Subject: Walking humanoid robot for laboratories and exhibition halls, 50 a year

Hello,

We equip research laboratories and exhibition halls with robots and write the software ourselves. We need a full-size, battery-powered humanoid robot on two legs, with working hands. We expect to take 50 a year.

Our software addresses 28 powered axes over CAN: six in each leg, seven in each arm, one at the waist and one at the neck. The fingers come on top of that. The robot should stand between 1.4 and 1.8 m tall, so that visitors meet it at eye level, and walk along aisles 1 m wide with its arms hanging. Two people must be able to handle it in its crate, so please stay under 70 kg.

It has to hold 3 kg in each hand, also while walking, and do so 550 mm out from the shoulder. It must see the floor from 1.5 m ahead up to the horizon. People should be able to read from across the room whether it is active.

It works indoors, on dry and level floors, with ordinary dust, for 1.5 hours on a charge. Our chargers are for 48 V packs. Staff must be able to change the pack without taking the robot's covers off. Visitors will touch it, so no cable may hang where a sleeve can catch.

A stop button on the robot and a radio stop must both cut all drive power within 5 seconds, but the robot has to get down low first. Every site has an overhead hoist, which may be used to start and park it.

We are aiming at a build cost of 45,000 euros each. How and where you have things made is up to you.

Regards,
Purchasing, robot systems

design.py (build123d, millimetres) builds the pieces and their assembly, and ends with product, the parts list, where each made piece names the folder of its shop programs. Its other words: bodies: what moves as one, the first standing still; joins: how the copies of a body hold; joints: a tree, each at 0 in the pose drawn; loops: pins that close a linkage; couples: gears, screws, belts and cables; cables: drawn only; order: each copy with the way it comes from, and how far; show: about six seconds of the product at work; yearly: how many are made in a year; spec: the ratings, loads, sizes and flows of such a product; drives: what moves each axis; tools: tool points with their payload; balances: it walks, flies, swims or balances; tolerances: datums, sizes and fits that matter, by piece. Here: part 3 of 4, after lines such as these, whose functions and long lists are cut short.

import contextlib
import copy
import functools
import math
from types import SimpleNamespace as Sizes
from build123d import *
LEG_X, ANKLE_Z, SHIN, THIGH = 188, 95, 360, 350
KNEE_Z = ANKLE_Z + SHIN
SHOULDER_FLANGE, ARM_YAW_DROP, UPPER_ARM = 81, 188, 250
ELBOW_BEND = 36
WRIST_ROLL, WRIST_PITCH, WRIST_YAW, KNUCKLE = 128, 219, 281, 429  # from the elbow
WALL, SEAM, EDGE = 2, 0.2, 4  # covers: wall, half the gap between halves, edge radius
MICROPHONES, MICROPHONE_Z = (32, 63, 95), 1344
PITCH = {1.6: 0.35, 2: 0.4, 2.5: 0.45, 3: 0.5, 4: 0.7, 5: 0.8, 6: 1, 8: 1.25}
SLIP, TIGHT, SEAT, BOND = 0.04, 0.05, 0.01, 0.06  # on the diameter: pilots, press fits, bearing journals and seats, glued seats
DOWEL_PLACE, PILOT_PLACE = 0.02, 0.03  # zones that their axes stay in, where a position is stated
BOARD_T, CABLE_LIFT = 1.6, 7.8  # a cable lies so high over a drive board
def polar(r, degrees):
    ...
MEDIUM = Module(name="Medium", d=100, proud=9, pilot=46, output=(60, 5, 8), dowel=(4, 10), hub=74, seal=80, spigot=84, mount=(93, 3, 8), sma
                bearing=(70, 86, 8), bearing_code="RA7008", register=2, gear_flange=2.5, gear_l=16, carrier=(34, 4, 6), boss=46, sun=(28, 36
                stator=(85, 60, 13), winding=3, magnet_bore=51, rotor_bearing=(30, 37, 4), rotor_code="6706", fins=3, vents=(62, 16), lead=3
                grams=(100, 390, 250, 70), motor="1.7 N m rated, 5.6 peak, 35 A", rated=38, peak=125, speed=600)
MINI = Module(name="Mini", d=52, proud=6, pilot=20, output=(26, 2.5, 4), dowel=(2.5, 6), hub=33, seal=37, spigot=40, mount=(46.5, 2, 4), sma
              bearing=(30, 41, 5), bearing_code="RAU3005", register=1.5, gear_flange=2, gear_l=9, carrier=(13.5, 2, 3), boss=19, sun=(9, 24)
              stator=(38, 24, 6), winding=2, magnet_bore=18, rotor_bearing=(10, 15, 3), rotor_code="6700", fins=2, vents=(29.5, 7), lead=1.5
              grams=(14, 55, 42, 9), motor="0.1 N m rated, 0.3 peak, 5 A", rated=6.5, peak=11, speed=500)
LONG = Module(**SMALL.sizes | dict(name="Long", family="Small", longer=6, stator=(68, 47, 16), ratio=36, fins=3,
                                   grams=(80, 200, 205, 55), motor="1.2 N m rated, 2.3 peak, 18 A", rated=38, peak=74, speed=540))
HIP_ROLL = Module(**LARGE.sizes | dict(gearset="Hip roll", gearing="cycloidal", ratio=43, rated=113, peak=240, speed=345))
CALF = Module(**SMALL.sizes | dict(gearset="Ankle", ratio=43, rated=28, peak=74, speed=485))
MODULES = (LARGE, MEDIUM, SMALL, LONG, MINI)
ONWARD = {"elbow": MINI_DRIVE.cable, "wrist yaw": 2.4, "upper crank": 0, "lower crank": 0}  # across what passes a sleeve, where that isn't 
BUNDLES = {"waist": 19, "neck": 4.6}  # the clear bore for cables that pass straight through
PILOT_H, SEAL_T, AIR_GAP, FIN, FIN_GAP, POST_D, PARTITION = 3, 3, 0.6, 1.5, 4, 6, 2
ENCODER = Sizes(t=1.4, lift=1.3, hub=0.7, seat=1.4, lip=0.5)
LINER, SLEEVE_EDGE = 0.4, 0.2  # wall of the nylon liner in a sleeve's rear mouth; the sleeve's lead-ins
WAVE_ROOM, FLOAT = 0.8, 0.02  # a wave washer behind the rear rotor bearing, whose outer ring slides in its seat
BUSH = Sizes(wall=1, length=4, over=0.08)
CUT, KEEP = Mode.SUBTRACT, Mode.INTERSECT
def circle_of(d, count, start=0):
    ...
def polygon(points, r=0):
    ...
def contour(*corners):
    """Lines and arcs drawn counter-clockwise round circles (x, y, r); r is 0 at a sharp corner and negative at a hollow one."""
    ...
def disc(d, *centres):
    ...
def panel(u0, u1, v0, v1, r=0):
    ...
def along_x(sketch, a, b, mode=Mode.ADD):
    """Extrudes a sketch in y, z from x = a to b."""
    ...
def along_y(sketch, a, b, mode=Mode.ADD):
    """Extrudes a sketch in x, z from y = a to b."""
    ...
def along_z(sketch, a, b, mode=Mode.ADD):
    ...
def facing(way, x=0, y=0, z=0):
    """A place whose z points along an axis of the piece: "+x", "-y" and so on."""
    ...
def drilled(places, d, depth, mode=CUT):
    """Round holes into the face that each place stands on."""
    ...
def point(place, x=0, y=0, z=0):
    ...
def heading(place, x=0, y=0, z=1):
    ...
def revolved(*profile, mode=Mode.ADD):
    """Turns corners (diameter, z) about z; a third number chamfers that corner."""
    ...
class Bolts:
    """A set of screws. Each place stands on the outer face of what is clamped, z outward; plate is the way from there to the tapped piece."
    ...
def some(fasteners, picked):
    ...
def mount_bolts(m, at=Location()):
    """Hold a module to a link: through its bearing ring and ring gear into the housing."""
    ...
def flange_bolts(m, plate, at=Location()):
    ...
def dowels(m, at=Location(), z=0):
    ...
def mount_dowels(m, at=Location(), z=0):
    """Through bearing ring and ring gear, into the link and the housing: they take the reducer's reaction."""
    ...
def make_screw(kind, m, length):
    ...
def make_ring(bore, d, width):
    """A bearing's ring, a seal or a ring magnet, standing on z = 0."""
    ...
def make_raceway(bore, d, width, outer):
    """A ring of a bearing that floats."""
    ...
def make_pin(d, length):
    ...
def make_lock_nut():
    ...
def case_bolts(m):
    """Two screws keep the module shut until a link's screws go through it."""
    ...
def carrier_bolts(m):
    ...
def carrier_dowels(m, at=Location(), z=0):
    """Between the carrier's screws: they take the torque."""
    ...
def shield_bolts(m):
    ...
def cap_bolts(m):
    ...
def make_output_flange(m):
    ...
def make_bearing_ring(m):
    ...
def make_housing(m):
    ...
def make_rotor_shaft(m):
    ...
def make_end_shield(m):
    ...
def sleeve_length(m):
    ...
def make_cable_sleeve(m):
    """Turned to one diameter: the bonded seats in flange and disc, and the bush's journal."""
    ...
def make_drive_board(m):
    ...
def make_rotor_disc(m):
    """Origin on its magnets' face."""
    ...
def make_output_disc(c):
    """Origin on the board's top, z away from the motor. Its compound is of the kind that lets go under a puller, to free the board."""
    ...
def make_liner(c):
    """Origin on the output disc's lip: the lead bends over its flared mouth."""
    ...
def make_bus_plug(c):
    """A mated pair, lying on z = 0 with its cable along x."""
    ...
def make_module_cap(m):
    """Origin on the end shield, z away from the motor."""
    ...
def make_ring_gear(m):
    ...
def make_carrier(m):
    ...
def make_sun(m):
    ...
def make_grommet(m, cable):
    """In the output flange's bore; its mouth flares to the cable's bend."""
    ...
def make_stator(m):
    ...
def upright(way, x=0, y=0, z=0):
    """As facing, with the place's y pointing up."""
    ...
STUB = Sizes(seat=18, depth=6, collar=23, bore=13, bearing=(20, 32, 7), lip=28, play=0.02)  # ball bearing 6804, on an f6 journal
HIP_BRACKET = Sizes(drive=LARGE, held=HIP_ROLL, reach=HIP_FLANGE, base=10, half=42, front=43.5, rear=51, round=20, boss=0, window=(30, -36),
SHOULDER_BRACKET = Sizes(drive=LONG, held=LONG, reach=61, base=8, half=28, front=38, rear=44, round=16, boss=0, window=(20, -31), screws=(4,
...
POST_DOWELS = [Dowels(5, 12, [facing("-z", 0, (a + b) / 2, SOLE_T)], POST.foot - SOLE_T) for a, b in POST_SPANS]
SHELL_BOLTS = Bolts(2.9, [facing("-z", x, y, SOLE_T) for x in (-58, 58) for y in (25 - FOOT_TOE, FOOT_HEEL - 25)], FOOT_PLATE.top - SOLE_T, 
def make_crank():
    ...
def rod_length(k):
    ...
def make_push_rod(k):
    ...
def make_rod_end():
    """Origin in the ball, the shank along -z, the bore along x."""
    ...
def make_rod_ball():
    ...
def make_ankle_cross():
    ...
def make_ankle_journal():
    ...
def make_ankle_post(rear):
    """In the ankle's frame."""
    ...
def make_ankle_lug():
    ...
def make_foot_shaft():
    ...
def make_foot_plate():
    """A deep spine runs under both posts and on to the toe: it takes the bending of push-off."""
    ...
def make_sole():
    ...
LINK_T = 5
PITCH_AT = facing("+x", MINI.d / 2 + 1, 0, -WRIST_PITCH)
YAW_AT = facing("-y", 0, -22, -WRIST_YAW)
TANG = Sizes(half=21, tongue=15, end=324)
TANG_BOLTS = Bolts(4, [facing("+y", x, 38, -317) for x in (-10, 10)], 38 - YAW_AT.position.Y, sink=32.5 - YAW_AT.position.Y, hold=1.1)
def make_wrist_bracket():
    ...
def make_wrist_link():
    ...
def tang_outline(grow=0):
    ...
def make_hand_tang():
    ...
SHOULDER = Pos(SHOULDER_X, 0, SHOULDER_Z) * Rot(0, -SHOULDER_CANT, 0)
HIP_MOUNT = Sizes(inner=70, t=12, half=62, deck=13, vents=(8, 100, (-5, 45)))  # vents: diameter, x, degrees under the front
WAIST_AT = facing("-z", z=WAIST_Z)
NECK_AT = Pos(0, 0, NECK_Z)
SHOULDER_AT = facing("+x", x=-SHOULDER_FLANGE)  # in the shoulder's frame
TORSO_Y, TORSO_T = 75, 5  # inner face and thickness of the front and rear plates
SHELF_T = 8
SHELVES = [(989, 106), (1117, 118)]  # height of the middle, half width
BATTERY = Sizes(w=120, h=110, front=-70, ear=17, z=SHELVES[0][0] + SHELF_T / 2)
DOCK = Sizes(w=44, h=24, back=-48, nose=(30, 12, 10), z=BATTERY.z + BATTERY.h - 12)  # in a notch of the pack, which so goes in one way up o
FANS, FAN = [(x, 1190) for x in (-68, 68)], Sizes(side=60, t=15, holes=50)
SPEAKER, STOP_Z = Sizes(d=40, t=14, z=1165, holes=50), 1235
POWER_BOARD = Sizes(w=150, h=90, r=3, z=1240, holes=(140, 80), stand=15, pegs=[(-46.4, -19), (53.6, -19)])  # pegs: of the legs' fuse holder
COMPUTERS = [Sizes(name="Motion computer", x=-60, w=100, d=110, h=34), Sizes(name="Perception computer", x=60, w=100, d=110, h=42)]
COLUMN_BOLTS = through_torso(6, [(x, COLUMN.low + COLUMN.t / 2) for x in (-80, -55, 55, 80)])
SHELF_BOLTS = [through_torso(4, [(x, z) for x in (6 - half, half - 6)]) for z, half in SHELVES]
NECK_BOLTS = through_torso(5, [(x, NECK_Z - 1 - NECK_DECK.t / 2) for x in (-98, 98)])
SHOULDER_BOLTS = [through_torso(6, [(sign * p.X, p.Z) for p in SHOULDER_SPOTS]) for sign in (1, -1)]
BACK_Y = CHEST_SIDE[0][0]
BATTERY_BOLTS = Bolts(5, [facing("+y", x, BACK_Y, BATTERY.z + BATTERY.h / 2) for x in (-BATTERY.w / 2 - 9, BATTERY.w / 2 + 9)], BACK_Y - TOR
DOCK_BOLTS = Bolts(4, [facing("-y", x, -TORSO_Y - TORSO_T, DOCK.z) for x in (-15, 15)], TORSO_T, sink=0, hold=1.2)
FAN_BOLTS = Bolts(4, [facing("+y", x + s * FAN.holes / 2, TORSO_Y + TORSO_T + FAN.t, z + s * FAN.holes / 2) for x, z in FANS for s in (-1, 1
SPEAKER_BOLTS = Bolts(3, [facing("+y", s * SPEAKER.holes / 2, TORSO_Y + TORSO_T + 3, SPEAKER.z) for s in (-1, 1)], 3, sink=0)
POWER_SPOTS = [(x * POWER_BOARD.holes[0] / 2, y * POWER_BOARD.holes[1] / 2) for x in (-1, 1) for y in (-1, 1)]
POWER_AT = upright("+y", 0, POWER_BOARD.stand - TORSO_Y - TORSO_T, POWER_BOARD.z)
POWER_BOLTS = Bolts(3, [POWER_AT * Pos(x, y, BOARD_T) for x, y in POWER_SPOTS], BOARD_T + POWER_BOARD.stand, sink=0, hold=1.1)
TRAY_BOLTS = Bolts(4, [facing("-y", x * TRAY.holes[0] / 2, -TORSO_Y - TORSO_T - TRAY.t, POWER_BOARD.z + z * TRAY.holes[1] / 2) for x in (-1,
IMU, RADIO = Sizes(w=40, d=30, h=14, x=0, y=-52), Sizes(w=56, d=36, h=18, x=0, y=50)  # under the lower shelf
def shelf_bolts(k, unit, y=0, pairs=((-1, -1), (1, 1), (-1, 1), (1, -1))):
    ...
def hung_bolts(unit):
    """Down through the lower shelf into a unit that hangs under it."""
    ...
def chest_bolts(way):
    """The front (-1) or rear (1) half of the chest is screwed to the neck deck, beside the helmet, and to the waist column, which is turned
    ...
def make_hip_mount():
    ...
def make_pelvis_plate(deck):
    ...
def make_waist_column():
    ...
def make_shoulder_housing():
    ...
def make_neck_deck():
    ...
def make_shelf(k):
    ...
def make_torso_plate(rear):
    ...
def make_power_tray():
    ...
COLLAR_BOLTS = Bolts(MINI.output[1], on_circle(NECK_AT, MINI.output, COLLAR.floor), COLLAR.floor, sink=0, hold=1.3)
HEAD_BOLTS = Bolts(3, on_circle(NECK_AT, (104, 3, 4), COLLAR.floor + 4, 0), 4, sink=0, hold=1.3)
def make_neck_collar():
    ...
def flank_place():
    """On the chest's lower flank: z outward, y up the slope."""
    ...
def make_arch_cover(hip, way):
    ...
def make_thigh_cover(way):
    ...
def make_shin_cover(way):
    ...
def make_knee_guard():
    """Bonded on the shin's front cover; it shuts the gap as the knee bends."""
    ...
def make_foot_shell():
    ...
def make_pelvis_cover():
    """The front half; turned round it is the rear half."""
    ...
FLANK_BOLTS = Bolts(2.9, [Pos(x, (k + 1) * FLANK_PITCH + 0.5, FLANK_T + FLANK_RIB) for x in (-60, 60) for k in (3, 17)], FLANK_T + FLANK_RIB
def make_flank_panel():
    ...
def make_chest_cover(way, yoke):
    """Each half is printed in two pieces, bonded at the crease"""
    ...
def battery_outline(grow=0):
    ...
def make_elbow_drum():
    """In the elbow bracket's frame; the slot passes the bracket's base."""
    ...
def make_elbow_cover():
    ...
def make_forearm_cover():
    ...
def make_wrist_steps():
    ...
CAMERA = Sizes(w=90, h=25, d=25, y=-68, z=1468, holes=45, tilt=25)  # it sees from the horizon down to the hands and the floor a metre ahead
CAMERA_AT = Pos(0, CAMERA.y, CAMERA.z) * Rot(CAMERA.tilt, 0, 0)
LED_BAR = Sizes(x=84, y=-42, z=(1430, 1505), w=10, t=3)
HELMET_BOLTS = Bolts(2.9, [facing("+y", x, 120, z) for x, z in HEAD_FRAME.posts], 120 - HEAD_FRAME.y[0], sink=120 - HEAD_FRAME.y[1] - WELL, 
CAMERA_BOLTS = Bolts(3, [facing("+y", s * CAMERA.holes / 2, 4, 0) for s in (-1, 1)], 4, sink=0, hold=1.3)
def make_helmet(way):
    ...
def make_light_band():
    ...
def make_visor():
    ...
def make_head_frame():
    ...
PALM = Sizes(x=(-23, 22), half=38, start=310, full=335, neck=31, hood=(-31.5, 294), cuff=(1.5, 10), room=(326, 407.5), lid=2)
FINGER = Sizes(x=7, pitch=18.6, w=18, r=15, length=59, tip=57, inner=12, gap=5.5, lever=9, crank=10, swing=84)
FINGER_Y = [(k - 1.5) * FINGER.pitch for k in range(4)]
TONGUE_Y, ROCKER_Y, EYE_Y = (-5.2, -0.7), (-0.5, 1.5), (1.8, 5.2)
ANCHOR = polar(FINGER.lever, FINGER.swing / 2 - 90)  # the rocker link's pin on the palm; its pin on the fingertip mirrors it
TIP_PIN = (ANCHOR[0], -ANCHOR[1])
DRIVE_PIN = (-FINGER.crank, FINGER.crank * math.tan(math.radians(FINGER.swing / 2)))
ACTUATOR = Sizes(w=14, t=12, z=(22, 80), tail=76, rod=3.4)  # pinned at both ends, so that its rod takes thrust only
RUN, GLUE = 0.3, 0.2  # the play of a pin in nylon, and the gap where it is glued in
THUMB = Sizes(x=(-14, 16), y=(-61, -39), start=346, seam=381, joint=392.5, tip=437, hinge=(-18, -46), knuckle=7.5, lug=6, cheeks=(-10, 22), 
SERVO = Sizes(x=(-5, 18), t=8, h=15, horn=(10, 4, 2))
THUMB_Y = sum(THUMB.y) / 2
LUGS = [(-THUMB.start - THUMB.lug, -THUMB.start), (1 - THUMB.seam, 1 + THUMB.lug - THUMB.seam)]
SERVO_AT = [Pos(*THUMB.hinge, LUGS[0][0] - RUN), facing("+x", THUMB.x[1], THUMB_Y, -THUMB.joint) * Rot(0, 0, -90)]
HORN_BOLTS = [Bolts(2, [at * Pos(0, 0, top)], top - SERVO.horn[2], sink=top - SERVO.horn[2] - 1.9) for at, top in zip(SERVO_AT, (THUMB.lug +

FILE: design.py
THUMB_PINS = [Pos(*THUMB.hinge, LUGS[1][0]), facing("+x", THUMB.x[0], THUMB_Y, -THUMB.joint)]  # in line with each servo, on its far side
DIVIDER, LID_Z = 6, ACTUATOR.z[0] + 6 - KNUCKLE  # the walls between the finger drives; the lid's lower screws
LID_BOLTS = Bolts(2.9, [facing("-x", PALM.x[0], way * y, z) for y, z in ((29, -PALM.full - 4), (FINGER.pitch, LID_Z)) for way in (-1, 1)], 4, sink=2.5, kind="tapping", hold=2.3)
TAIL_PIN = (3, 74)
HAND_BOARD = Sizes(x=(11, 19), half=20, z=(-347, -328))


def knuckle(y):
    return Pos(FINGER.x, y, -KNUCKLE)


def lid_outline(grow=0):
    return panel(1.2 - PALM.half - grow, PALM.half - 1.2 + grow, -PALM.room[1] - 1.5 - grow, -PALM.full + 2 + grow, 2)


def make_palm():
    p, f, (x0, x1) = PALM, FINGER, PALM.x
    end, tang, top = KNUCKLE - f.r - 0.5, YAW_AT.position.Y, -WRIST_YAW
    with BuildPart() as palm:
        along_x(polygon([(p.neck, -p.start), (tang - LINK_T, -p.start), (tang - LINK_T, -p.hood[1]), (p.hood[0], -p.hood[1]), (-p.half, -p.full), (-p.half, -end), (p.half, -end), (p.half, -p.full)]), x0, x1)
        chamfer([e for face in palm.faces().filter_by(Axis.X) for e in face.edges() if abs(e.center().Y) > p.neck], 0.8)
        along_y(contour((0, top, x1), (-x1, -p.hood[1] - 1, 0), (x1, -p.hood[1] - 1, 0)), p.hood[0], tang - LINK_T)
        along_y(panel(-x1, x1, -p.hood[1], p.cuff[1] - p.hood[1]), p.hood[0] - p.cuff[0], p.hood[0])
        along_y(tang_outline(RUN), tang - LINK_T, tang, CUT)
        along_x(polygon([(28, -p.room[0]), (-28, -p.room[0]), (WALL - p.half, -p.full - 8), (WALL - p.half, -p.room[1]), (p.half - WALL, -p.room[1]), (p.half - WALL, -p.full - 8)]), x0 + WALL, x1 - 3, CUT)
        along_x(panel(WALL - p.half, p.half - WALL, -p.room[1], -p.full - 8), x0, x0 + WALL, CUT)
        along_x(lid_outline(0.2), x0, x0 + p.lid, CUT)
        along_x(disc(8, *((b.position.Y, b.position.Z) for b in LID_BOLTS.places[:2])), x0 + p.lid, x1 - 1)
        along_x(disc(8.4, *((b.position.Y, b.position.Z) for b in LID_BOLTS.places)), x0, x0 + LID_BOLTS.plate, CUT)
        for y in FINGER_Y:  # the rocker link is captive between two tongues
            at = Pos(f.x, -KNUCKLE)
            tongue = contour((0, 0, f.inner - 0.5), (f.inner - 0.5, f.r + 1, 0), (-5, f.r + 1, 0)) - disc(3 + RUN) - disc(2 + GLUE, ANCHOR)
            along_y(at * tongue, y + TONGUE_Y[0], y + TONGUE_Y[1])
            along_y(at * (tongue & panel(3.5 - f.crank, f.r, -f.r, f.r + 1)), y + ROCKER_Y[1] + 0.2, y + EYE_Y[1])
            along_x(panel(y + EYE_Y[0] - 0.3, y + EYE_Y[1] + 0.3, -end, -p.room[1]), x0, f.x - f.crank + 2, CUT)
        tail = (f.x - f.crank, ACTUATOR.tail - KNUCKLE)
        for way in (-1, 1):
            along_y(disc(7, tail), *sorted((way * (FINGER_Y[-1] + ACTUATOR.t / 2 + 0.3), way * (p.half - 1))))
        for y in (-f.pitch, 0, f.pitch):  # dividers carry the tail pin beside each drive, and the lid's lower screws
            along_y(panel(tail[0] - 4, x1 - 1, tail[1] - 10, tail[1] + 4), y - DIVIDER / 2, y + DIVIDER / 2)
            along_y(panel(x0 + LID_BOLTS.plate, x1 - 1, LID_Z - 4, LID_Z + 4), y - DIVIDER / 2, y + DIVIDER / 2)
        along_y(disc(TAIL_PIN[0] + GLUE, tail), 1 - p.half, p.half, CUT)
        u, v = THUMB.hinge
        for low, high in LUGS:
            along_z(contour((u, v, THUMB.lug), (u + THUMB.lug, 1 - p.half, 0), (u - 2.5, 1 - p.half, 0)), low, high)
        along_z(disc(3 + GLUE, THUMB.hinge), *LUGS[1], CUT)
        along_z(panel(u - 2.05, u + 2.05, v - 7, v + SERVO.horn[0] / 2 + 0.2), LUGS[0][0], LUGS[0][0] - RUN + SERVO.horn[2], CUT)
        along_z(panel(-2.5, 2.5, p.hood[0] + 1, tang - LINK_T + 1), -p.room[0] - 6, top + 4, CUT)  # cable ways; the lower one passes the controller's plug
        along_z(panel(-6, 6, tang - LINK_T - 2, tang), -p.room[0] - 6, 2 - TANG.end, CUT)
        along_y(disc(5.5, (u + 5, -THUMB.lead)), -p.half - 1, 6 - p.half, CUT)
        for bolts in (TANG_BOLTS, HORN_BOLTS[0]):
            bolts.clear()
        LID_BOLTS.tap()
    return palm.part


def make_palm_lid():
    x = PALM.x[0]
    with BuildPart() as lid:
        along_x(lid_outline(), x, x + PALM.lid)
        along_x(disc(8, *((b.position.Y, b.position.Z) for b in LID_BOLTS.places)), x, x + LID_BOLTS.plate)
        LID_BOLTS.clear()
    return lid.part


def make_tail_pin():
    with BuildPart() as pin:
        along_z(disc(TAIL_PIN[0]), 0, TAIL_PIN[1])
    return pin.part


def make_finger_base():
    f, half = FINGER, FINGER.w / 2
    with BuildPart() as finger:
        along_y(contour((0, 0, f.r), (-f.length, 0, f.r), (-f.length - f.r, -f.r, 0), (f.r, -f.r, 0)), -half, half)
        chamfer(finger.faces().sort_by(Axis.Z)[0].edges(), 0.8)
        along_y(panel(-f.length - f.r - 1, f.r + 1, -f.inner, f.r + 1) - panel(f.r + 2 - f.length, -f.r - 2, f.inner, f.r + 1), -f.gap, f.gap, CUT)
        along_y(disc(3 + GLUE, (0, 0), (-f.length, 0)), 1.5 - half, half, CUT)
        along_y(disc(3, ANCHOR) + disc(2 + RUN, DRIVE_PIN), f.gap, half, CUT)
    return finger.part


def make_fingertip():
    f, half = FINGER, FINGER.w / 2
    with BuildPart() as tip:
        along_y(polygon([(-f.r, f.r + 0.5), (f.inner, f.r + 0.5), (f.inner, f.tip), (7 - f.r, f.tip), (-f.r, f.tip - 10)]), -half, half)
        chamfer([e for face in tip.faces().filter_by(Axis.Y) for e in face.edges()], 0.8)
        tongue = contour((0, 0, f.inner - 0.5), (f.inner - 1, f.r + 1, 0), (1 - f.inner, f.r + 1, 0)) - disc(3 + RUN) - disc(2 + GLUE, TIP_PIN)
        along_y(tongue, *TONGUE_Y)
        along_y(tongue, ROCKER_Y[1] + 0.2, EYE_Y[1])
    return tip.part


ROCKER_L = math.dist(ANCHOR, (TIP_PIN[0] - FINGER.length, TIP_PIN[1]))


def make_rocker_link():
    with BuildPart() as link:
        along_z(contour((0, 0, 2.5), (ROCKER_L, 0, 2.5)) - disc(2.1, (0, 0), (ROCKER_L, 0)), 0, ROCKER_Y[1] - ROCKER_Y[0])
    return link.part


def make_finger_drive():
    a = ACTUATOR
    with BuildPart() as case:
        along_z(panel(-a.w / 2, a.w / 2, -a.t / 2, a.t / 2, 1), *a.z)
        along_z(disc(a.rod + 0.1, (0, sum(EYE_Y) / 2)), a.z[0], a.z[0] + 33, CUT)
        along_y(disc(3.05, (0, a.tail)), -a.t, a.t, CUT)
    return case.part


def make_finger_drive_rod():
    with BuildPart() as rod:
        along_z(disc(ACTUATOR.rod - 0.1, (0, sum(EYE_Y) / 2)), DRIVE_PIN[1] + 1.5, ACTUATOR.z[0] + 32.5)
        along_y(disc(5.4, (0, DRIVE_PIN[1])) - disc(2 + BOND, (0, DRIVE_PIN[1])), *EYE_Y)
    return rod.part


def servo_room(at):
    extrude(at * panel(SERVO.x[0] - 0.1, SERVO.x[1] + 0.1, -SERVO.t / 2 - 0.1, SERVO.t / 2 + 0.1), SERVO.h, both=True, mode=CUT)


def make_thumb_base():
    t, (x0, x1), (y0, y1) = THUMB, THUMB.x, THUMB.y
    r, low, joint = (y1 - y0) / 2, -t.seam, (THUMB_Y, -t.joint)
    with BuildPart() as base:
        along_z(panel(x0, x1, y0, y1), low, -t.start)
        along_z(disc(2 * t.knuckle, t.hinge), LUGS[1][1] + RUN, LUGS[0][0] - RUN)
        for a, b in LUGS:
            along_z(panel(x0, t.hinge[0] + t.lug + 0.5, t.hinge[1] - t.lug - 0.5, y1), a - RUN, b + RUN, CUT)
        along_x(contour((*joint, r), (y1, low, 0), (y0, low, 0)), x0, t.cheeks[0])
        along_x(contour((*joint, 7), (THUMB_Y + 7, -t.start - 3, 0), (THUMB_Y - 7, -t.start - 3, 0)), x1, t.cheeks[1])
        along_x(panel(y0, y1, -t.tip, low), x1, x1 + RUN, CUT)
        along_x(panel(THUMB_Y - 2.05, THUMB_Y + 2.05, -t.joint - 8, -t.joint + SERVO.horn[0] / 2 + 0.2), x1, x1 + SERVO.horn[2], CUT)
        along_x(disc(3 + GLUE, joint), x0, t.cheeks[0], CUT)
        along_z(disc(3 + RUN, t.hinge), LUGS[1][1], LUGS[1][1] + 5, CUT)
        servo_room(SERVO_AT[0])
        along_z(panel(t.hinge[0] + SERVO.x[1], x1 - 6, THUMB_Y - 2, y1), -t.lead, -t.start - 9, CUT)  # the servos' leads
        along_z(panel(x0 - 1, x1 - 6, y1 - 6, y1 + 1), -t.lead - 2.2, -t.lead + 2.2, CUT)
        along_z(panel(-7, 2, THUMB_Y - 4, y1), low, -t.lead + 2.2, CUT)
        HORN_BOLTS[1].clear()
    return base.part


def make_thumb_tip():
    t, (x0, x1), (y0, y1) = THUMB, THUMB.x, THUMB.y
    r, joint = (y1 - y0) / 2, (THUMB_Y, -t.joint)
    with BuildPart() as tip:
        along_x(contour((*joint, r), (y0, 12 - t.tip, 0), (y0 + 7, -t.tip, 0), (y1, -t.tip, 0)) - disc(1.2, (y0, 29 - t.tip), (y0, 19 - t.tip)), x0, x1)
        along_x(disc(2 * r + 1, joint) + panel(y0 - 1, THUMB_Y, -t.joint - r - 0.5, -t.joint), x0, t.cheeks[0] + RUN, CUT)
        along_x(disc(3 + RUN, joint), x0, x0 + 10.5, CUT)
        servo_room(SERVO_AT[1])
        along_x(panel(y0 + 3, y1 - 3, -t.joint - SERVO.x[1], -t.seam), x1 - SERVO.h - 3.5, x1 - SERVO.h, CUT)  # the servo's lead
    return tip.part


def make_servo():
    with BuildPart() as case:
        along_z(panel(*SERVO.x, -SERVO.t / 2, SERVO.t / 2, 0.5), -SERVO.h, 0)
        drilled([Location()], 4.1, 4.1)
    return case.part


def make_servo_horn():
    length, w, t = SERVO.horn
    with BuildPart() as horn:
        along_z(disc(w), -4, 0.2)
        along_z(panel(-length / 2, length / 2, -w / 2, w / 2, 1), 0.2, t)
        drilled([Pos(0, 0, t)], 2, 5.5)
    return horn.part


# ---------------------------------------------------------------- Bought electrics, where they stand
def make_box(x0, x1, y0, y1, z0, z1, bolts=None, fins=0):
    with BuildPart() as box:
        along_z(panel(x0, x1, y0, y1, 1), z0, z1)
        if fins:
            along_z(Sketch() + [panel(x, x + 3, y0, y1) for x in range(round(x0) + 4, round(x1) - 5, 6)], z1 - fins, z1, CUT)
        if bolts:
            bolts.tap(through=7)
    return box.part


def dock_nose(grow=0):
    w, h, _ = DOCK.nose
    return panel(-w / 2 - grow, w / 2 + grow, DOCK.z - h / 2 - grow, DOCK.z + h / 2 + grow, 3)


def make_dock():
    with BuildPart() as dock:
        along_y(panel(-DOCK.w / 2, DOCK.w / 2, DOCK.z - DOCK.h / 2, DOCK.z + DOCK.h / 2, 2), -TORSO_Y, DOCK.back)
        along_y(dock_nose(), DOCK.back, DOCK.back + DOCK.nose[2])
        chamfer(dock.faces().sort_by(Axis.Y)[-1].edges(), 1.5)
        DOCK_BOLTS.tap(through=7)
    return dock.part


def make_battery():
    half = BATTERY.w / 2
    with BuildPart() as pack:
        along_y(panel(-half, half, BATTERY.z, BATTERY.z + BATTERY.h, 4), BATTERY.front, TORSO_Y + TORSO_T)
        along_y(battery_outline(), TORSO_Y + TORSO_T, BACK_Y)
        along_y(panel(-45, 45, BATTERY.z + 60, BATTERY.z + 85, 8), BACK_Y - 20, BACK_Y, CUT)  # grip
        along_y(panel(-DOCK.w / 2 - 1, DOCK.w / 2 + 1, DOCK.z - DOCK.h / 2 - 1, DOCK.z + DOCK.h), BATTERY.front, DOCK.back, CUT)
        along_y(dock_nose(0.3), DOCK.back, DOCK.back + DOCK.nose[2] + 0.5, CUT)
        BATTERY_BOLTS.clear()
    return pack.part


def make_fan():
    half = FAN.side / 2
    with BuildPart() as fan:
        along_z(panel(-half, half, -half, half, 4) - disc(FAN.side - 3) - disc(4.4, *circle_of(FAN.holes * math.sqrt(2), 4, 45)), 0, FAN.t)
        along_z(disc(26), 0, FAN.t - 2)
        for x, y in circle_of(FAN.side - 2, 3):
            along_z(contour((0, 0, 1.5), (x, y, 0.8)), 0, 2)
    return fan.part


def make_speaker():
    with BuildPart() as speaker:
        along_z(contour((-SPEAKER.holes / 2, 0, 4), (0, 0, SPEAKER.d / 2), (SPEAKER.holes / 2, 0, 4), (0, 0, SPEAKER.d / 2)) - disc(3.4, *circle_of(SPEAKER.holes, 2)), 0, 3)
        revolved((0, 3), (SPEAKER.d, 3), (SPEAKER.d, SPEAKER.t), (SPEAKER.d - 6, SPEAKER.t), (10, SPEAKER.t - 5), (0, SPEAKER.t - 4))
    return speaker.part


def make_stop_button():
    """Panel face at z = 0, M22 x 1 shank."""
    with BuildPart() as button:
        revolved((0, -30), (19, -30), (19, -14), (22, -14), (22, 0), (29, 0), (29, 4), (20, 4), (20, 10), (38, 10), (38, 16), (28, 21), (0, 22))
    return button.part


def make_power_board():
    b = POWER_BOARD
    with BuildPart() as board:
        along_z(panel(-b.w / 2, b.w / 2, -b.h / 2, b.h / 2, b.r) - disc(3.2, *POWER_SPOTS) - disc(2.4, *b.pegs), 0, BOARD_T)
    return board.part


# ---------------------------------------------------------------- Pieces and their copies
BLACK, GREY, GLOSS, MATT = "#2b2b2b anodised aluminium", "#4c4c4a paint", "#333332 paint", "#3e3e3c plastic"
AL6061, AL7075 = "aluminium 6061-T6", "aluminium 7075-T6"
pieces, shapes, places, bodies, units, inlets = {}, {}, {}, {}, {}, {}
joins, joints, couples, loops, drives, cables, tools, order = [], [], [], [], [], [], [], []
benches = [order]  # the list of steps that is being written is the last


def made(name, material, finish, maker, *sizes):
    pieces[name] = {"folder": name.lower().replace(" ", "_"), "material": material, "finish": finish}
    shapes[name] = functools.partial(maker, *sizes)


def bought(name, what, maker, *sizes, **more):
    pieces[name] = {"bought": what, **more}
    shapes[name] = functools.partial(maker, *sizes)


def handed(name, material, finish, maker, *sizes):
    """A left piece and its mirror image."""
    made("Left " + name, material, finish, maker, *sizes)
    made("Right " + name, material, finish, make_mirrored, maker, *sizes)


def make_mirrored(maker, *sizes):
    with BuildPart() as part:
        add(mirror(maker(*sizes), Plane.YZ, mode=Mode.PRIVATE))
    return part.part


def copies(name):
    shape = shapes[name]()
    return [place * shape for place in places[name]]


def xyz(v):
    return [round(c, 4) + 0 for c in v]


def threads(bolts, depth):
    """The tapped holes of a bought unit."""
    return [{"male": False, "d": bolts.m, "pitch": PITCH[bolts.m], "from": xyz(point(p, z=-bolts.plate)), "to": xyz(point(p, z=-bolts.plate - depth))} for p in bolts.places]


def true_places(m, pilot, side=-1):
    """Positions of the pilot and both dowel holes at a module's output face. side: where the piece lies along z."""
    holes = [{"at": xyz(p.position), "position": DOWEL_PLACE} for p in dowels(m, z=side * m.dowel[1] / 4)]
    return {"features": [{"at": [pilot / 2, 0, PILOT_H / 2], "position": PILOT_PLACE}, *holes]}


def dowel(d, length):
    bought(name := f"Pin {d}x{length}", f"hardened and ground dowel pin ISO 8734, {d} m6 x {length}", make_pin, d, length, finish="steel", material="bearing steel 100Cr6", grams=round(d * d * length / 162, 1))
    return name


def grommet(m, cable):
    """Rubber grips one cable; a thin nylon bush lines the bore for a bundle."""
    bore = m.drive.sleeve[1]
    kind, finish, material = ("grommet", "black rubber", "rubber NBR") if bore - cable >= 2 else ("bush", "black plastic", "PA6")
    bought(name := f"Cable {kind} {bore} x {cable}", f"split cable {kind} {bore} x {cable}", make_grommet, m, cable, finish=finish, material=material, grams=round(bore / 20, 1))
    return name


def bearing_pair(name, what, bore, d, width, race, grams=None, floats=False):
    more = lambda share: {"finish": "steel", "material": "bearing steel 100Cr6", "grams": round(share * grams, 1)} if grams else {}
    maker = lambda outer: functools.partial(make_raceway, outer=outer) if floats else make_ring
    bought(name + " inner", what, maker(False), bore, race, width, **more(0.4))
    bought(name + " outer", what, maker(True), race + 0.1, d, width, **more(0.6))


# Reducers and motors are sets that their makers supply to these outside sizes; teeth, planets, discs and windings are not drawn
for m in (*MODULES, HIP_ROLL, CALF):
    reducer, gear_g = f"{m.gearing} reducer set {m.bearing[1]} mm, hollow, {m.ratio}:1, {m.peak} N m peak", m.grams[1]
    steel = {"finish": "steel", "material": "alloy steel 42CrMo4"}
    bought(m.gears[0], reducer, make_ring_gear, m, grams=round(0.35 * gear_g), **steel)
    bought(m.gears[1], reducer, make_carrier, m, grams=round(0.58 * gear_g), threads=threads(carrier_bolts(m), m.bearing[2] + 2), **steel)
    bought(m.gears[2], reducer, make_sun, m, grams=round(0.07 * gear_g), **steel)
for m in MODULES:
    n, c, (bearing_g, _, stator_g, magnet_g) = m.name, m.drive, m.grams
    made(n + " housing", AL6061, BLACK, make_housing, m)
    made(n + " rotor shaft", AL7075, "aluminium", make_rotor_shaft, m)
    made(n + " cable sleeve", AL6061, "anodised aluminium", make_cable_sleeve, m)
    if not m.longer:
        made(n + " output flange", AL7075, BLACK, make_output_flange, m)
        made(n + " bearing ring", AL7075, BLACK, make_bearing_ring, m)
        made(n + " end shield", AL6061, BLACK, make_end_shield, m)
        made(c.name + " drive board", "FR4", "green", make_drive_board, m)
        made(c.name + " module cap", "PA12", "black plastic", make_module_cap, m)
        bearing_pair(n + " output bearing", "crossed roller bearing {} {} x {} x {}".format(m.bearing_code, *m.bearing), *m.bearing, m.race, bearing_g)
        # A dust seal, drawn as fitted: its lip's preload and its rim's press are left out
        bought(n + " lip seal", f"rotary lip seal {m.hub} x {m.seal} x {SEAL_T}", make_ring, m.hub, m.seal, SEAL_T, finish="black rubber", material="rubber NBR", grams=round(m.hub / 20))
    bearing_pair("Bearing " + m.rotor_code, "ball bearing {} {} x {} x {}".format(m.rotor_code, *m.rotor_bearing), *m.rotor_bearing, m.rotor_bearing[0] + 2.5, {10: 1.4, 15: 3.5, 20: 5.9, 30: 8}[m.rotor_bearing[0]], floats=True)
    motor = f"frameless brushless motor {m.stator[0]} x {m.stator[2]}, 48 V, {m.motor}, winding thermistor"
    bought(n + " stator", motor, make_stator, m, finish="copper", material="electrical steel M270-35A", grams=stator_g)
    bought(n + " magnet rotor", motor, make_ring, m.magnet_bore, m.stator[1] - 2 * AIR_GAP, m.stator[2], finish="nickel", material="steel C45", grams=magnet_g)
    # Both encoders are absolute. Their poles are 1.3 to 1.5 wide, so that a disc's field has died away before it reaches the other side of the board
    encoder, (bore, d, _) = f"nonius magnet disc, {c.poles} pole pairs, master track outside, on steel hub", m.rotor_bearing
    for which, seat, maker, sizes in (("rotor", bore, make_rotor_disc, m), ("output", c.sleeve[0], make_output_disc, c)):
        bought(f"{c.name} {which} encoder ring", f"{encoder} {seat} H7 x {c.disc}", maker, sizes, finish="nickel", material="stainless steel 430", grams=round((c.disc ** 2 - seat ** 2) / 150))
    bought(c.name + " wave washer", f"wave washer {d - 3} x {d - 0.2:g}, 1.6 high free, 20 N at {WAVE_ROOM}", make_ring, d - 3, d - 0.2, WAVE_ROOM, finish="steel", material="spring steel", grams=0.2)
    bush = (c.sleeve[0], c.sleeve[0] + 2 * BUSH.wall, BUSH.length)
    bought(c.name + " sleeve bush", "dry plain bush {} x {} x {}".format(*bush), make_ring, bush[0] + BUSH.over, bush[1] + TIGHT, bush[2], finish="white plastic", material="acetal (POM)", grams=0.2)
    bought(c.name + " sleeve liner", f"split flared cable liner {c.sleeve[1]}", make_liner, c, finish="black plastic", material="PA6", grams=0.1)
    bought(c.bus + " bus plug", f"keyed cable plug and socket, two poles of {c.amps} A and a CAN pair, 60 V", make_bus_plug, c, finish="yellow plastic", material="PA6", grams=round(c.amps / 4 + 1))

class Side:
    """Puts copies on the left side as drawn (sign 1), or on the right as their mirror image (-1)."""

    def __init__(self, sign):
        self.sign = sign

    def vector(self, v):
        return Vector(self.sign * v.X, v.Y, v.Z)

    def place(self, place, even="x"):
        """even: the axis of its own across which the piece is symmetric."""
        if self.sign > 0:
            return place
        x, y, z = (self.vector(heading(place, *way)) * (-1 if axis == even else 1) for axis, way in zip("xyz", ((1, 0, 0), (0, 1, 0), (0, 0, 1))))
        return Location(Plane(self.vector(place.position), x_dir=x, z_dir=z))

    def put(self, name, place, body, even="x"):
        if name not in pieces:
            name = ("Left " if self.sign > 0 else "Right ") + name
        places.setdefault(name, []).append(self.place(place, even))
        bodies.setdefault(body, []).append(called := f"{name}-{len(places[name])}")
        return called

    def bring(self, what, way=None, travel=60):
        """A step of the order: way is where it comes from, or a list of moves from its place outward."""
        step = {"put": [what] if isinstance(what, str) else what}
        if isinstance(way, list):
            step["path"] = [xyz(self.vector(move)) for move in way]
        elif way is not None:
            step |= {"from": xyz(self.vector(way)), "travel": round(travel, 1)}
        benches[-1].append(step)
        return what

    def fit(self, name, place, body, way=None, travel=60, even="x"):
        return self.bring(self.put(name, place, body, even), way, travel)

    def screw(self, bolts, frame, body, entry=None):
        """entry: a further move to the open air, where another limb stands in line with the screws."""
        size = f"{'' if bolts.kind == 'tapping' else 'M'}{bolts.m}x{bolts.length}"
        name = f"{bolts.kind.capitalize()} screw {size}"
        standard = {"cap": "ISO4762", "button": "ISO7380", "countersunk": "ISO10642", "tapping": "TAPPING"}[bolts.kind]
        bought(name, f"{standard} {size}", make_screw, bolts.kind, bolts.m, bolts.length, finish="blackened steel")
        by_way = {}
        for seat in bolts.seats:
            by_way.setdefault(tuple(xyz(heading(frame * seat))), []).append(self.put(name, frame * seat, body))
        for way, screws in by_way.items():
            travel = bolts.length + bolts.sink + 2
            self.bring(screws, [Vector(way) * (travel + PILOT_H + 1), entry] if entry else Vector(way), travel)

    def pin(self, dowels, frame, body, into):
        """Drives dowels through a plate into the pieces behind it, one for each dowel or one for all."""
        pins = [self.put(dowel(dowels.d, dowels.length), frame * p * Pos(0, 0, -dowels.plate - dowels.length / 2), body) for p in dowels.places]
        joins.extend([pin, piece, "press"] for pin, piece in zip(pins, into if isinstance(into, list) else [into] * len(pins)))
        self.bring(pins, heading(frame * dowels.places[0]), dowels.plate + dowels.length)

    def inlet(self, name, c, place, body, on, way=None):
        """The plug in the lead to a module: its socket half is taped to a piece, with its tail at the place's origin and its mouth toward x."""
        joins.append([self.fit(c.bus + " bus plug", place, body, way or heading(place), 60, even="y"), on, "glue"])
        inlets[name] = Sizes(at=self.place(place, "y"), body=body, length=c.plug[0], z=c.plug[2] / 2)

    def bearing(self, name, place, inner, outer, way, travel=30):
        """Both rings in one step; inner and outer are each (body, the copy that the ring is pressed to)."""
        rings = [self.put(f"{name} {which}", place, body) for which, (body, _) in (("inner", inner), ("outer", outer))]
        joins.extend([one, seat, "press"] for one, (_, seat) in zip(rings, (inner, outer)) if seat)
        return self.bring(rings, way, travel)

    def joint(self, name, on, moves, at, axis, span=None, kind="hinge"):
        axis = self.vector(axis) * (1 if kind == "slide" else self.sign)
        joints.append({"name": name, "type": kind, "on": on, "moves": moves, "at": xyz(self.vector(at)), "axis": xyz(axis), **({"range": span} if span else {})})

    def module(self, m, name, place, case, output, span, sense=1, upturned=False, clocked=None, spacer=0):
        """Builds a joint module aside. upturned: its housing is on the link that moves. clocked: where its output stands."""
        turned = self.place(clocked or place)
        at, n, c, rotor = self.place(place), m.name, m.drive, name + " rotor"
        front, rear, long = heading(at), -heading(at), 10 - m.end
        cable = BUNDLES.get(name) or ONWARD.get(name.removeprefix("left ").removeprefix("right "), c.cable)
        up, back = lambda z: at * Pos(0, 0, z), lambda z: at * facing("-z", z=z)
        with aside(rotor) as wheel:
            shaft = AS_IS.fit(n + " rotor shaft", at, rotor)
            magnets = AS_IS.fit(n + " magnet rotor", up(m.stack_z - m.stator[2]), rotor, rear, 40)
            bush = AS_IS.fit(c.name + " sleeve bush", up(m.board_z + ENCODER.lift), rotor, rear, 10)
            AS_IS.bearing("Bearing " + m.rotor_code, up(m.shield_end + 1 + WAVE_ROOM), (rotor, shaft), (case, None), rear)
        with aside(name + " motor") as motor:
            housing = AS_IS.fit(n + " housing", at, case)
            first, _ = AS_IS.bearing("Bearing " + m.rotor_code, up(m.motor_z), (rotor, None), (case, housing), rear, long)
            stator = AS_IS.fit(n + " stator", at, case, rear, long)
            AS_IS.bring(wheel, rear, long)
            AS_IS.fit(c.name + " wave washer", up(m.shield_end + 1), case, rear, 20)
            AS_IS.fit(m.family + " end shield", up(-m.longer), case, rear, 30)
            AS_IS.screw(shield_bolts(m), at, case)
            fast = AS_IS.fit(c.name + " rotor encoder ring", up(m.board_z + ENCODER.lift), rotor, rear, 20)
        with aside(name + " module") as group:
            holder = AS_IS.fit(m.family + " bearing ring", at, case)
            inner, _ = AS_IS.bearing(m.family + " output bearing", up(m.gear_z), (output, None), (case, holder), rear)
            seal = AS_IS.fit(m.family + " lip seal", up(m.face), case, front, 10)
            flange = AS_IS.fit(m.family + " output flange", turned, output, front, 30)
            _, carrier, sun = AS_IS.bring([AS_IS.put(m.gears[0], at, case), AS_IS.put(m.gears[1], turned, output), AS_IS.put(m.gears[2], up(m.wall_z + 0.5), rotor)], rear, 20)
            keys = AS_IS.bring([AS_IS.put(dowel(*m.dowel), p, output) for p in carrier_dowels(m, turned, m.bearing_z - m.dowel[1] / 2)], front, 25)
            AS_IS.screw(carrier_bolts(m), turned, output)
            AS_IS.bring(motor, rear, 30)  # its shaft goes into the reducer's input with retaining compound
            pegs = [AS_IS.put(dowel(*m.mount_pin), p, case) for p in mount_dowels(m, at, (m.face + m.housing_z - m.mount_pin[1]) / 2)]
            AS_IS.bring(pegs, front, m.mount_pin[1])
            AS_IS.screw(case_bolts(m), at, case)
            sleeve = AS_IS.fit(n + " cable sleeve", up(m.bearing_z + 5 - sleeve_length(m)), output, rear, long)
            AS_IS.fit(c.name + " drive board", back(m.board_z), case, rear, 20)
            slow = AS_IS.fit(c.name + " output encoder ring", back(m.board_z - BOARD_T), output, rear, 10)
            if 0 < cable <= c.sleeve[1] - 2 * LINER:
                joins.append([AS_IS.fit(c.name + " sleeve liner", back(m.board_z - BOARD_T - ENCODER.seat - ENCODER.lip), output, rear, 10), sleeve, "press"])
            cap = AS_IS.fit(c.name + " module cap", back(m.shield_end), case, rear, 20)
            AS_IS.screw(cap_bolts(m), at, case)
            pins = [AS_IS.put(dowel(m.dowel[0], m.dowel[1] + spacer), p, output) for p in dowels(m, turned, -m.dowel[1] / 2)]
            AS_IS.bring(pins[:], front, 15)
            if cable:
                pins.append(AS_IS.fit(grommet(m, cable), turned, output, front, 15))
        joins.extend([pin, flange, "press"] for pin in keys + pins)
        joins.extend([peg, holder, "press"] for peg in pegs)
        joins.extend([a, b, "press"] for a, b in ((seal, holder), (inner, flange), (first, shaft), (bush, shaft)))
        joins.extend([a, b, "glue"] for a, b in ((sleeve, flange), (stator, housing), (magnets, shaft), (sun, shaft), (fast, shaft), (slow, sleeve)))
        units[name] = Sizes(m=m, at=at, case=case, output=output, cap=cap)
        self.joint(name, *((output, case) if upturned else (case, output)), place.position, heading(place) * sense, span)
        self.joint(rotor, case, rotor, point(place, z=m.stack_z), heading(place) * sense)
        couples.append({"follows": rotor, "drive": name, "ratio": m.ratio * (1 if m.gearing.endswith("planetary") else -1) * (-1 if upturned else 1), "between": [sun, carrier], "unit": True})
        drives.append({"joint": name, "by": [stator, magnets], "rated": m.rated, "peak": m.peak, "speed": m.speed, "brake": False})
        return group


@contextlib.contextmanager
def aside(name):
    """The steps inside are done on a bench of their own."""
    benches.append(steps := [])
    yield "@" + name
    benches.pop()
    order.append({"group": name, "steps": steps})


AS_IS, MIRRORED = Side(1), Side(-1)


PRINTED = ("PA12", GREY)
for name, b in (("Hip", HIP_BRACKET), ("Shoulder", SHOULDER_BRACKET), ("Elbow", ELBOW_BRACKET)):
    made(name + " bracket", AL7075, BLACK, make_bracket, b)
    if b.screws:
        made(name + " rear cheek", AL7075, BLACK, make_rear_cheek, b)
    b.name = name
for name, f in (("Hip", HIP_FORK), ("Arm", ARM_FORK), ("Thigh", THIGH_FORK), ("Forearm", FOREARM_FORK)):
    made(name + " drive cheek", AL7075, BLACK, make_cheek, f, True)
    made(name + " bearing cheek", AL7075, BLACK, make_cheek, f, False)
    made(name + " block", AL7075, BLACK, make_block, f)
    f.name = name
for name, maker, *sizes in (("Inner shin plate", make_shin_plate, 0), ("Outer shin plate", make_shin_plate, 1), ("Shin bridge", make_shin_bridge),
                            ("Ankle cross", make_ankle_cross), ("Front ankle post", make_ankle_post, 0), ("Rear ankle post", make_ankle_post, 1), ("Foot plate", make_foot_plate),
                            ("Wrist bracket", make_wrist_bracket), ("Wrist link", make_wrist_link), ("Hand tang", make_hand_tang), ("Hip mount", make_hip_mount)):
    made(name, AL7075, BLACK, maker, *sizes)
for name, maker, *sizes in (("Pelvis deck", make_pelvis_plate, True), ("Pelvis keel", make_pelvis_plate, False), ("Waist column", make_waist_column), ("Shoulder housing", make_shoulder_housing),
                            ("Neck deck", make_neck_deck), ("Neck collar", make_neck_collar), ("Battery shelf", make_shelf, 0), ("Computer shelf", make_shelf, 1),
                            ("Front torso plate", make_torso_plate, 0), ("Rear torso plate", make_torso_plate, 1), ("Power tray", make_power_tray)):
    made(name, AL6061, BLACK, maker, *sizes)
made("Shoulder ring", AL6061, "#1d4fb0 anodised aluminium", make_shoulder_ring)
for name, maker in (("Stub axle", make_stub_axle), ("Ankle journal", make_ankle_journal), ("Foot shaft", make_foot_shaft), ("Ankle crank", make_crank)):
    made(name, "alloy steel 42CrMo4", "blackened steel", maker)  # from bar sold quenched and tempered
made("Long push rod", "stainless steel 304", "steel", make_push_rod, 0)
made("Short push rod", "stainless steel 304", "steel", make_push_rod, 1)
for k, name in enumerate(("Long push rod", "Short push rod")):
    pieces[name]["threads"] = [{"male": True, "d": 8, "pitch": PITCH[8], "from": [0, 0, a], "to": [0, 0, b]} for a, b in ((0, ROD_THREAD), (rod_length(k), rod_length(k) - ROD_THREAD))]
made("Tail pin", "stainless steel 304", "steel", make_tail_pin)
made("Rocker link", "stainless steel 304", "steel", make_rocker_link)
made("Sole", "rubber NR", "black rubber", make_sole)
made("Power board", "FR4", "green", make_power_board)
for way, half in ((-1, "front"), (1, "rear")):
    handed(f"hip cover {half}", *PRINTED, make_arch_cover, True, way)
    handed(f"arm cover {half}", *PRINTED, make_arch_cover, False, way)
    handed(f"thigh cover {half}", *PRINTED, make_thigh_cover, way)
    made(f"Shin cover {half}", *PRINTED, make_shin_cover, way)
    made(f"Chest cover {half}", *PRINTED, make_chest_cover, way, False)
    made(f"Chest yoke {half}", *PRINTED, make_chest_cover, way, True)
    made(f"Helmet {half}", "PA12", GLOSS, make_helmet, way)
for name, maker in (("Pelvis cover", make_pelvis_cover), ("Flank panel", make_flank_panel), ("Knee guard", make_knee_guard), ("Foot shell", make_foot_shell), ("Elbow drum", make_elbow_drum),
                    ("Forearm cover", make_forearm_cover), ("Wrist steps", make_wrist_steps), ("Ankle lug", make_ankle_lug)):
    made(name, *PRINTED, maker)
for name, maker in (("palm", make_palm), ("thumb base", make_thumb_base), ("thumb tip", make_thumb_tip), ("finger base", make_finger_base), ("fingertip", make_fingertip)):
    handed(name, "PA12", MATT, maker)
handed("elbow cover", *PRINTED, make_elbow_cover)
made("Palm lid", "PA12", MATT, make_palm_lid)
made("Head frame", "PA12", "black plastic", make_head_frame)
made("Light band", "PA12", "#1fd430 plastic", make_light_band)
made("Visor", "resin", "#0e0e0f plastic", make_visor)  # smoked: black from outside, and the camera sees through it

bearing_pair("Bearing 6804", "BEARING 6804", *STUB.bearing, 23.8, floats=True)
bearing_pair("Bearing 6203", "BEARING 6203", *ANKLE_BEARING, 24.4)
ROD_END = "rod end M8 female, bore 8, spacer ball 16 wide, 22 degrees of tilt"
bought("Rod end", ROD_END, make_rod_end, finish="blackened steel", material="steel C45", grams=28,
       threads=[{"male": False, "d": 8, "pitch": PITCH[8], "from": [0, 0, -BALL.length], "to": [0, 0, BALL.thread - BALL.length]}])
bought("Rod end ball", ROD_END, make_rod_ball, finish="steel", material="bearing steel 100Cr6", grams=11)
bought("Lock nut", "ISO4035 M8", make_lock_nut)
FINGER_DRIVE = "micro linear servo actuator with lead screw, 8 V 5 W, 20 mm stroke, 70 N"
bought("Finger drive", FINGER_DRIVE, make_finger_drive, finish="black plastic", material="aluminium 6061-T6", grams=22)
bought("Finger drive rod", FINGER_DRIVE, make_finger_drive_rod, finish="steel", material="stainless steel 304", grams=3)
THUMB_SERVO = "micro servo 8 mm, metal gears, 8 V 3 W, 0.5 N m"
bought("Thumb servo", THUMB_SERVO, make_servo, finish="black plastic", material="aluminium 6061-T6", grams=8)
bought("Thumb servo horn", THUMB_SERVO, make_servo_horn, finish="steel", material="stainless steel 304", grams=1,
       threads=[{"male": False, "d": 2, "pitch": PITCH[2], "from": [0, 0, SERVO.horn[2]], "to": [0, 0, SERVO.horn[2] - 5.5]}])
CASE = {"finish": "black plastic", "material": "ABS"}
bought("Hand controller", "six-channel servo controller module, CAN, 48 V in, 8 V 4 A out", make_box, *HAND_BOARD.x, -HAND_BOARD.half, HAND_BOARD.half, *HAND_BOARD.z, grams=12, **CASE)
bought("Battery", "lithium battery pack 48 V 15 Ah (13S3P 21700) with BMS protection, thermistor, fuse and power switch, 100 A peak", make_battery, grams=3500, finish="#3a3a38 plastic", material="PC-ABS V0")
bought("Battery dock", "blind-mate power connector, two poles, keyed, floating contacts, 60 V 100 A", make_dock, grams=45, threads=threads(DOCK_BOLTS, 7), finish="black plastic", material="PA6-GF30")
for c, what, grams in zip(COMPUTERS, ("real-time computer with six CAN ports, 48 V 25 W", "AI computer module with heat sink, GMSL input and Wi-Fi, 48 V 40 W"), (380, 560)):
    z = SHELVES[1][0] + SHELF_T / 2
    bought(c.name, what, make_box, c.x - c.w / 2, c.x + c.w / 2, -c.d / 2, c.d / 2, z, z + c.h, shelf_bolts(1, c), 12, grams=grams, finish="aluminium", material=AL6061, threads=threads(shelf_bolts(1, c), 7))
for name, u, what, grams in (("Inertial sensor", IMU, "inertial measurement unit, CAN, 48 V 1 W", 35), ("Radio stop receiver", RADIO, "radio stop receiver with safety contact, 48 V 2 W", 55)):
    z = SHELVES[0][0] - SHELF_T / 2
    bought(name, what, make_box, u.x - u.w / 2, u.x + u.w / 2, u.y - u.d / 2, u.y + u.d / 2, z - u.h, z, hung_bolts(u), grams=grams, threads=threads(hung_bolts(u), 7), **CASE)
bought("Depth camera", "stereo depth camera 90 x 25 x 25, GMSL over one coax, 12 V 3 W", make_box, -CAMERA.w / 2, CAMERA.w / 2, -CAMERA.d, 0, -CAMERA.h / 2, CAMERA.h / 2, CAMERA_BOLTS,
       grams=72, threads=threads(CAMERA_BOLTS, 7), **CASE)
bought("LED bar", "self-adhesive LED strip, green, 12 V 1 W", make_box, -LED_BAR.w / 2, LED_BAR.w / 2, LED_BAR.y - LED_BAR.t, LED_BAR.y, *LED_BAR.z, grams=4, finish="green", material="silicone")
bought("Microphone strip", "six-microphone array, self-adhesive, USB 5 V 0.5 W", make_box, -100, 100, -TORSO_Y - TORSO_T - 4, -TORSO_Y - TORSO_T, MICROPHONE_Z - 12, MICROPHONE_Z - 4, grams=10, **CASE)
bought("Fan", "fan 60 x 15, 12 V 2 W", make_fan, grams=32, **CASE)
bought("Speaker", "speaker 40 mm, 4 ohm 3 W", make_speaker, grams=30, **CASE)
STOP = "emergency stop button 22 mm, latching, normally closed, 60 V 2 A"
bought("Stop button", STOP, make_stop_button, grams=35, finish="#c0281e plastic", material="PA6", threads=[{"male": True, "d": 22, "pitch": 1, "from": [0, 0, 0], "to": [0, 0, -14]}])
bought("Stop button nut", "panel nut M22 x 1", make_ring, 22, 29, 5, grams=3, threads=[{"male": False, "d": 22, "pitch": 1, "from": [0, 0, 0], "to": [0, 0, 5]}], **CASE)
bought("Board spacer", f"spacer 3.2 x 6 x {POWER_BOARD.stand}", make_ring, 3.2, 6, POWER_BOARD.stand, grams=0.3, finish="white plastic", material="PA6")

# ---------------------------------------------------------------- Putting it together
X, Y, Z = Vector(1, 0, 0), Vector(0, 1, 0), Vector(0, 0, 1)
HERE, ROUND = Location(), Rot(0, 0, 180)
KNEE, ANKLE, FOOT = Pos(LEG_X, 0, KNEE_Z), Pos(LEG_X, 0, ANKLE_Z), Pos(LEG_X, 0, 0)
ELBOW = SHOULDER * Pos(0, 0, -UPPER_ARM)
ELBOW_BASE = ELBOW * Location(Plane((0, 0, 0), x_dir=-Z, z_dir=-Y))  # the elbow bracket: base up, stub axle outward
FOREARM = ELBOW * Rot(-ELBOW_BEND, 0, 0)
# Three modules have no room behind their caps: their leads run flat to plugs on the frame
KNEE_INLET = THIGH_FORK.driven * Pos(0, -78, THIGH_FORK.t) * Rot(0, 0, -90)
PITCH_INLET = Location(Plane((PITCH_AT.position.X + MINI.face, 0, 44 - WRIST_PITCH), x_dir=Z, z_dir=-X))
YAW_INLET = Location(Plane((PITCH_AT.position.X + LINK_T, 8, -23 - WRIST_PITCH), x_dir=-Y, z_dir=X))
bodies["pelvis"] = []


def mounted(s, m, name, at, case, output, span, sense=1, way=None, entry=None, spacer=0, mouth=None, **more):
    """A module goes into its link from behind and is screwed from the front. mouth: where its bus plug points, if that lies on the cap."""
    s.bring(s.module(m, name, at, case, output, span, sense, spacer=spacer, **more), way or -heading(at), m.proud + m.dowel[1] / 2 + spacer + 2)
    s.screw(mount_bolts(m), at, case, entry)
    if mouth:
        tail = point(at, 0, m.drive.leads - 3, m.end) + mouth * (m.drive.slot / 2 - 1)
        s.inlet(name, m.drive, Location(Plane(tail, x_dir=mouth, z_dir=-heading(at))), case, units[name].cap, way and heading(at, 0, 1, 0))


def bracket(s, b, frame, body, name, output, span, sense, spacer=0, clocked=None):
    piece = s.fit(b.name + " bracket", frame, body, heading(frame * b.on), 20, even="z")
    s.screw(flange_bolts(b.drive, b.base + spacer), frame * b.on * Pos(0, 0, -spacer), body)
    behind, room = heading(frame * b.stub), b.front + b.rear + b.held.proud + b.held.end
    # The elbow's module comes in from the side, far enough back for its lead to bend clear of the front cheek
    way = [behind * (b.front + b.rear + 30)] if b.screws else [behind * (room - 5), heading(frame, 1, 0, 0) * (b.held.d + 20)]
    if not b.screws:
        joins.append([s.fit("Stub axle", frame * b.stub, body, behind, 20), piece, "press"])
    mounted(s, b.held, name, frame * b.at, body, output, span, sense, way, clocked and -Y * 150, mouth=heading(frame, -1, 0, 0), clocked=clocked)
    if b.screws:
        with aside(name + " rear cheek") as group:
            cheek = s.fit(b.name + " rear cheek", frame, body, even="z")
            joins.append([s.fit("Stub axle", frame * b.stub, body, behind, 20), cheek, "press"])
        s.bring(group, behind, 20)
        s.pin(ledge_dowels(b), frame, body, piece)
        s.screw(ledge_bolts(b), frame, body)


def drive_cheek(s, f, frame, body):
    return s.fit(f.name + " drive cheek", frame * f.driven, body, heading(frame * f.driven), 12)


def to_block(s, f, at, body, block):
    s.pin(block_dowels(f), at, body, block)
    s.screw(block_bolts(f), at, body)


def bearing_cheek(s, f, frame, body, on, name, block):
    """Its bearing is pressed in on the bench, and goes onto the stub axle by hand."""
    at = frame * f.idle
    with aside(name + " bearing cheek") as group:
        cheek = s.fit(f.name + " bearing cheek", at, body)
        s.bearing("Bearing 6804", at, (on, None), (body, cheek), -heading(at))
    s.bring(group, heading(at), 20)
    to_block(s, f, at, body, block)


def fork(s, f, frame, body, on, name, output, span):
    """Drive cheek, the block with the next module, bearing cheek."""
    drive_cheek(s, f, frame, body)
    s.screw(flange_bolts(f.m, f.t), frame * f.driven, body)
    with aside(name + " block") as group:
        block = s.fit(f.name + " block", frame, body, even="y" if f is FOREARM_FORK else "x")
        mounted(s, f.next, name, frame * f.at, body, output, span, mouth=heading(frame * f.at, *polar(1, -135 if f is FOREARM_FORK else -45), 0))
    s.bring(group, heading(frame * f.at), 90)
    to_block(s, f, frame * f.driven, body, block)
    bearing_cheek(s, f, frame, body, on, name, block)


def build_torso():
    s, body = AS_IS, "torso"
    s.fit("Waist column", HERE, body)
    mounted(s, MEDIUM, "waist", WAIST_AT, body, "pelvis", [-90, 90], -1, upturned=True)
    s.fit("Pelvis deck", HERE, "pelvis", -Z, 20)
    s.screw(flange_bolts(MEDIUM, HIP_MOUNT.deck), WAIST_AT, "pelvis")
    with aside("power tray") as tray:
        s.fit("Power tray", HERE, body)
        s.bring([s.put("Board spacer", POWER_AT * Pos(x, y, -POWER_BOARD.stand), body) for x, y in POWER_SPOTS], Y, 20)
        s.fit("Power board", POWER_AT, body, Y, 20)
        s.screw(POWER_BOLTS, HERE, body)
    with aside("front plate") as group:
        front = s.fit("Front torso plate", HERE, body)
        s.fit("Battery dock", HERE, body, Y, 20)
        s.screw(DOCK_BOLTS, HERE, body)
        joins.append([s.fit("Microphone strip", HERE, body, -Y, 20), front, "glue"])
    s.bring(group, -Y, 40)
    with aside("battery shelf") as lower:
        s.fit("Battery shelf", HERE, body)
        for name, unit in (("Inertial sensor", IMU), ("Radio stop receiver", RADIO)):
            s.fit(name, HERE, body, -Z, 20)
            s.screw(hung_bolts(unit), HERE, body)
    with aside("computer shelf") as upper:
        s.fit("Computer shelf", HERE, body)
        for c in COMPUTERS:
            s.fit(c.name, HERE, body, Z, 20)
            s.screw(shelf_bolts(1, c), HERE, body)
    with aside("neck deck") as deck:
        s.fit("Neck deck", HERE, body)
        mounted(s, MINI, "neck", NECK_AT, body, "head", [-60, 60])
    groups = [None, lower, upper, deck]
    for side, hand in ((AS_IS, "left"), (MIRRORED, "right")):
        with aside(hand + " shoulder housing") as group:
            side.fit("Shoulder housing", SHOULDER, body, even="y")
            mounted(side, LONG, hand + " shoulder pitch", SHOULDER * SHOULDER_AT, body, hand + " shoulder", [-60, 170], -1, spacer=SHOULDER_RING.length, mouth=Y)
        groups.append(group)
    sets = (COLUMN_BOLTS, *SHELF_BOLTS, NECK_BOLTS, *SHOULDER_BOLTS)
    for group, bolts in zip(groups, sets):
        if group:
            s.bring(group, Y, 170)
        s.screw(some(bolts, slice(len(bolts.places) // 2)), HERE, body)
    s.fit("Rear torso plate", HERE, body, Y, 20)
    for bolts in sets:
        s.screw(some(bolts, slice(len(bolts.places) // 2, None)), HERE, body)
    s.bring([s.put("Fan", upright("+y", x, TORSO_Y + TORSO_T, z), body) for x, z in FANS] + [s.put("Speaker", upright("+y", 0, TORSO_Y + TORSO_T, SPEAKER.z), body)], Y, 20)
    for bolts in (FAN_BOLTS, SPEAKER_BOLTS):
        s.screw(bolts, HERE, body)
    s.bring(tray, -Y, 50)
    s.screw(TRAY_BOLTS, HERE, body)
    for way, half in ((-1, "front"), (1, "rear")):
        with aside("chest " + half) as group:
            joins.append([s.fit("Chest cover " + half, HERE, body), s.fit("Chest yoke " + half, HERE, body, Z, 20), "glue"])
            if way > 0:
                s.fit("Stop button", facing("+y", 0, BACK_Y, STOP_Z), body, Y, 40)
                s.fit("Stop button nut", facing("-y", 0, BACK_Y - WALL, STOP_Z), body, -Y, 40)
        s.bring(group, Y * way, 130)
        for bolts in chest_bolts(way):
            s.screw(bolts, HERE, body)
    for side in (AS_IS, MIRRORED):
        side.fit("Flank panel", flank_place(), body, heading(flank_place()), 20)
        side.screw(FLANK_BOLTS, flank_place(), body)

def build_head():
    s, body = AS_IS, "head"
    s.fit("Neck collar", HERE, body, Z, 30)
    s.screw(COLLAR_BOLTS, HERE, body)
    with aside("head frame") as group:
        frame = s.fit("Head frame", HERE, body)
        s.fit("Depth camera", CAMERA_AT, body, heading(CAMERA_AT, 0, -1, 0), 20)
        s.screw(CAMERA_BOLTS, CAMERA_AT, body)
        joins.extend([bar, frame, "glue"] for bar in s.bring([s.put("LED bar", Pos(x, 0, 0), body) for x in (-LED_BAR.x, LED_BAR.x)], -Y, 20))
    s.bring(group, Z, 60)
    s.screw(HEAD_BOLTS, HERE, body)
    with aside("face") as group:
        front, band, visor = (s.fit(name, HERE, body, way, 170) for name, way in (("Helmet front", None), ("Light band", Y), ("Visor", Y)))
    joins.extend([[band, front, "glue"], [visor, band, "glue"]])
    s.bring(group, -Y, 170)
    s.fit("Helmet rear", HERE, body, Y, 130)
    s.screw(HELMET_BOLTS, HERE, body)


def build_foot(s, hand):
    """Gives the foot's group and the journals that the shin's bearings take."""
    foot, cross = hand + " foot", hand + " ankle cross"
    posts = []
    with aside(cross) as joint:
        centre = s.fit("Ankle cross", ANKLE, cross)
        journals = [s.fit("Ankle journal", ANKLE * end, cross, heading(end), 20) for end in CROSS_ENDS]
        joins.extend([journal, centre, "press"] for journal in journals)
        for k, name in enumerate(("Front ankle post", "Rear ankle post")):
            end = CROSS_ENDS[2 + k]
            with aside(f"{hand} {name.lower()}") as group:
                posts.append(post := s.fit(name, ANKLE, foot))
                inner, _ = s.bearing("Bearing 6203", ANKLE * end * Pos(0, 0, 1), (cross, None), (foot, post), -heading(end))
                if k:
                    joins.append([AS_IS.fit("Foot shaft", s.place(ANKLE) * facing("+x", y=CRANK), foot, X, 80), post, "press"])
                else:
                    s.fit("Ankle lug", ANKLE * Pos(0, LUG.y), foot, -X, 20, even="y")
                    s.screw(LUG_BOLTS, ANKLE * Pos(0, LUG.y), foot)
            joins.append([inner, journals[2 + k], "press"])
            s.bring(group, heading(end), 20)
    with aside(foot) as group:
        plate = s.fit("Foot plate", FOOT, foot)
        s.fit("Foot shell", FOOT, foot, Z, 30)
        s.screw(SHELL_BOLTS, FOOT, foot)
        s.bring(joint, Z, 70)
        for post, pins, bolts in zip(posts, POST_DOWELS, POST_BOLTS):
            s.pin(pins, FOOT, foot, post)
            s.screw(bolts, FOOT, foot)
        joins.append([s.fit("Sole", FOOT, foot, -Z, 20), plate, "glue"])
    # Each range holds with the other axis at 0; the cranks' travel leaves 15 of pitch at full roll and 30 at half roll
    s.joint(hand + " ankle pitch", hand + " shin", cross, ANKLE.position, X, [-45, 45])
    s.joint(hand + " ankle roll", cross, foot, ANKLE.position, Y, [-20, 20])
    return group, journals[:2]
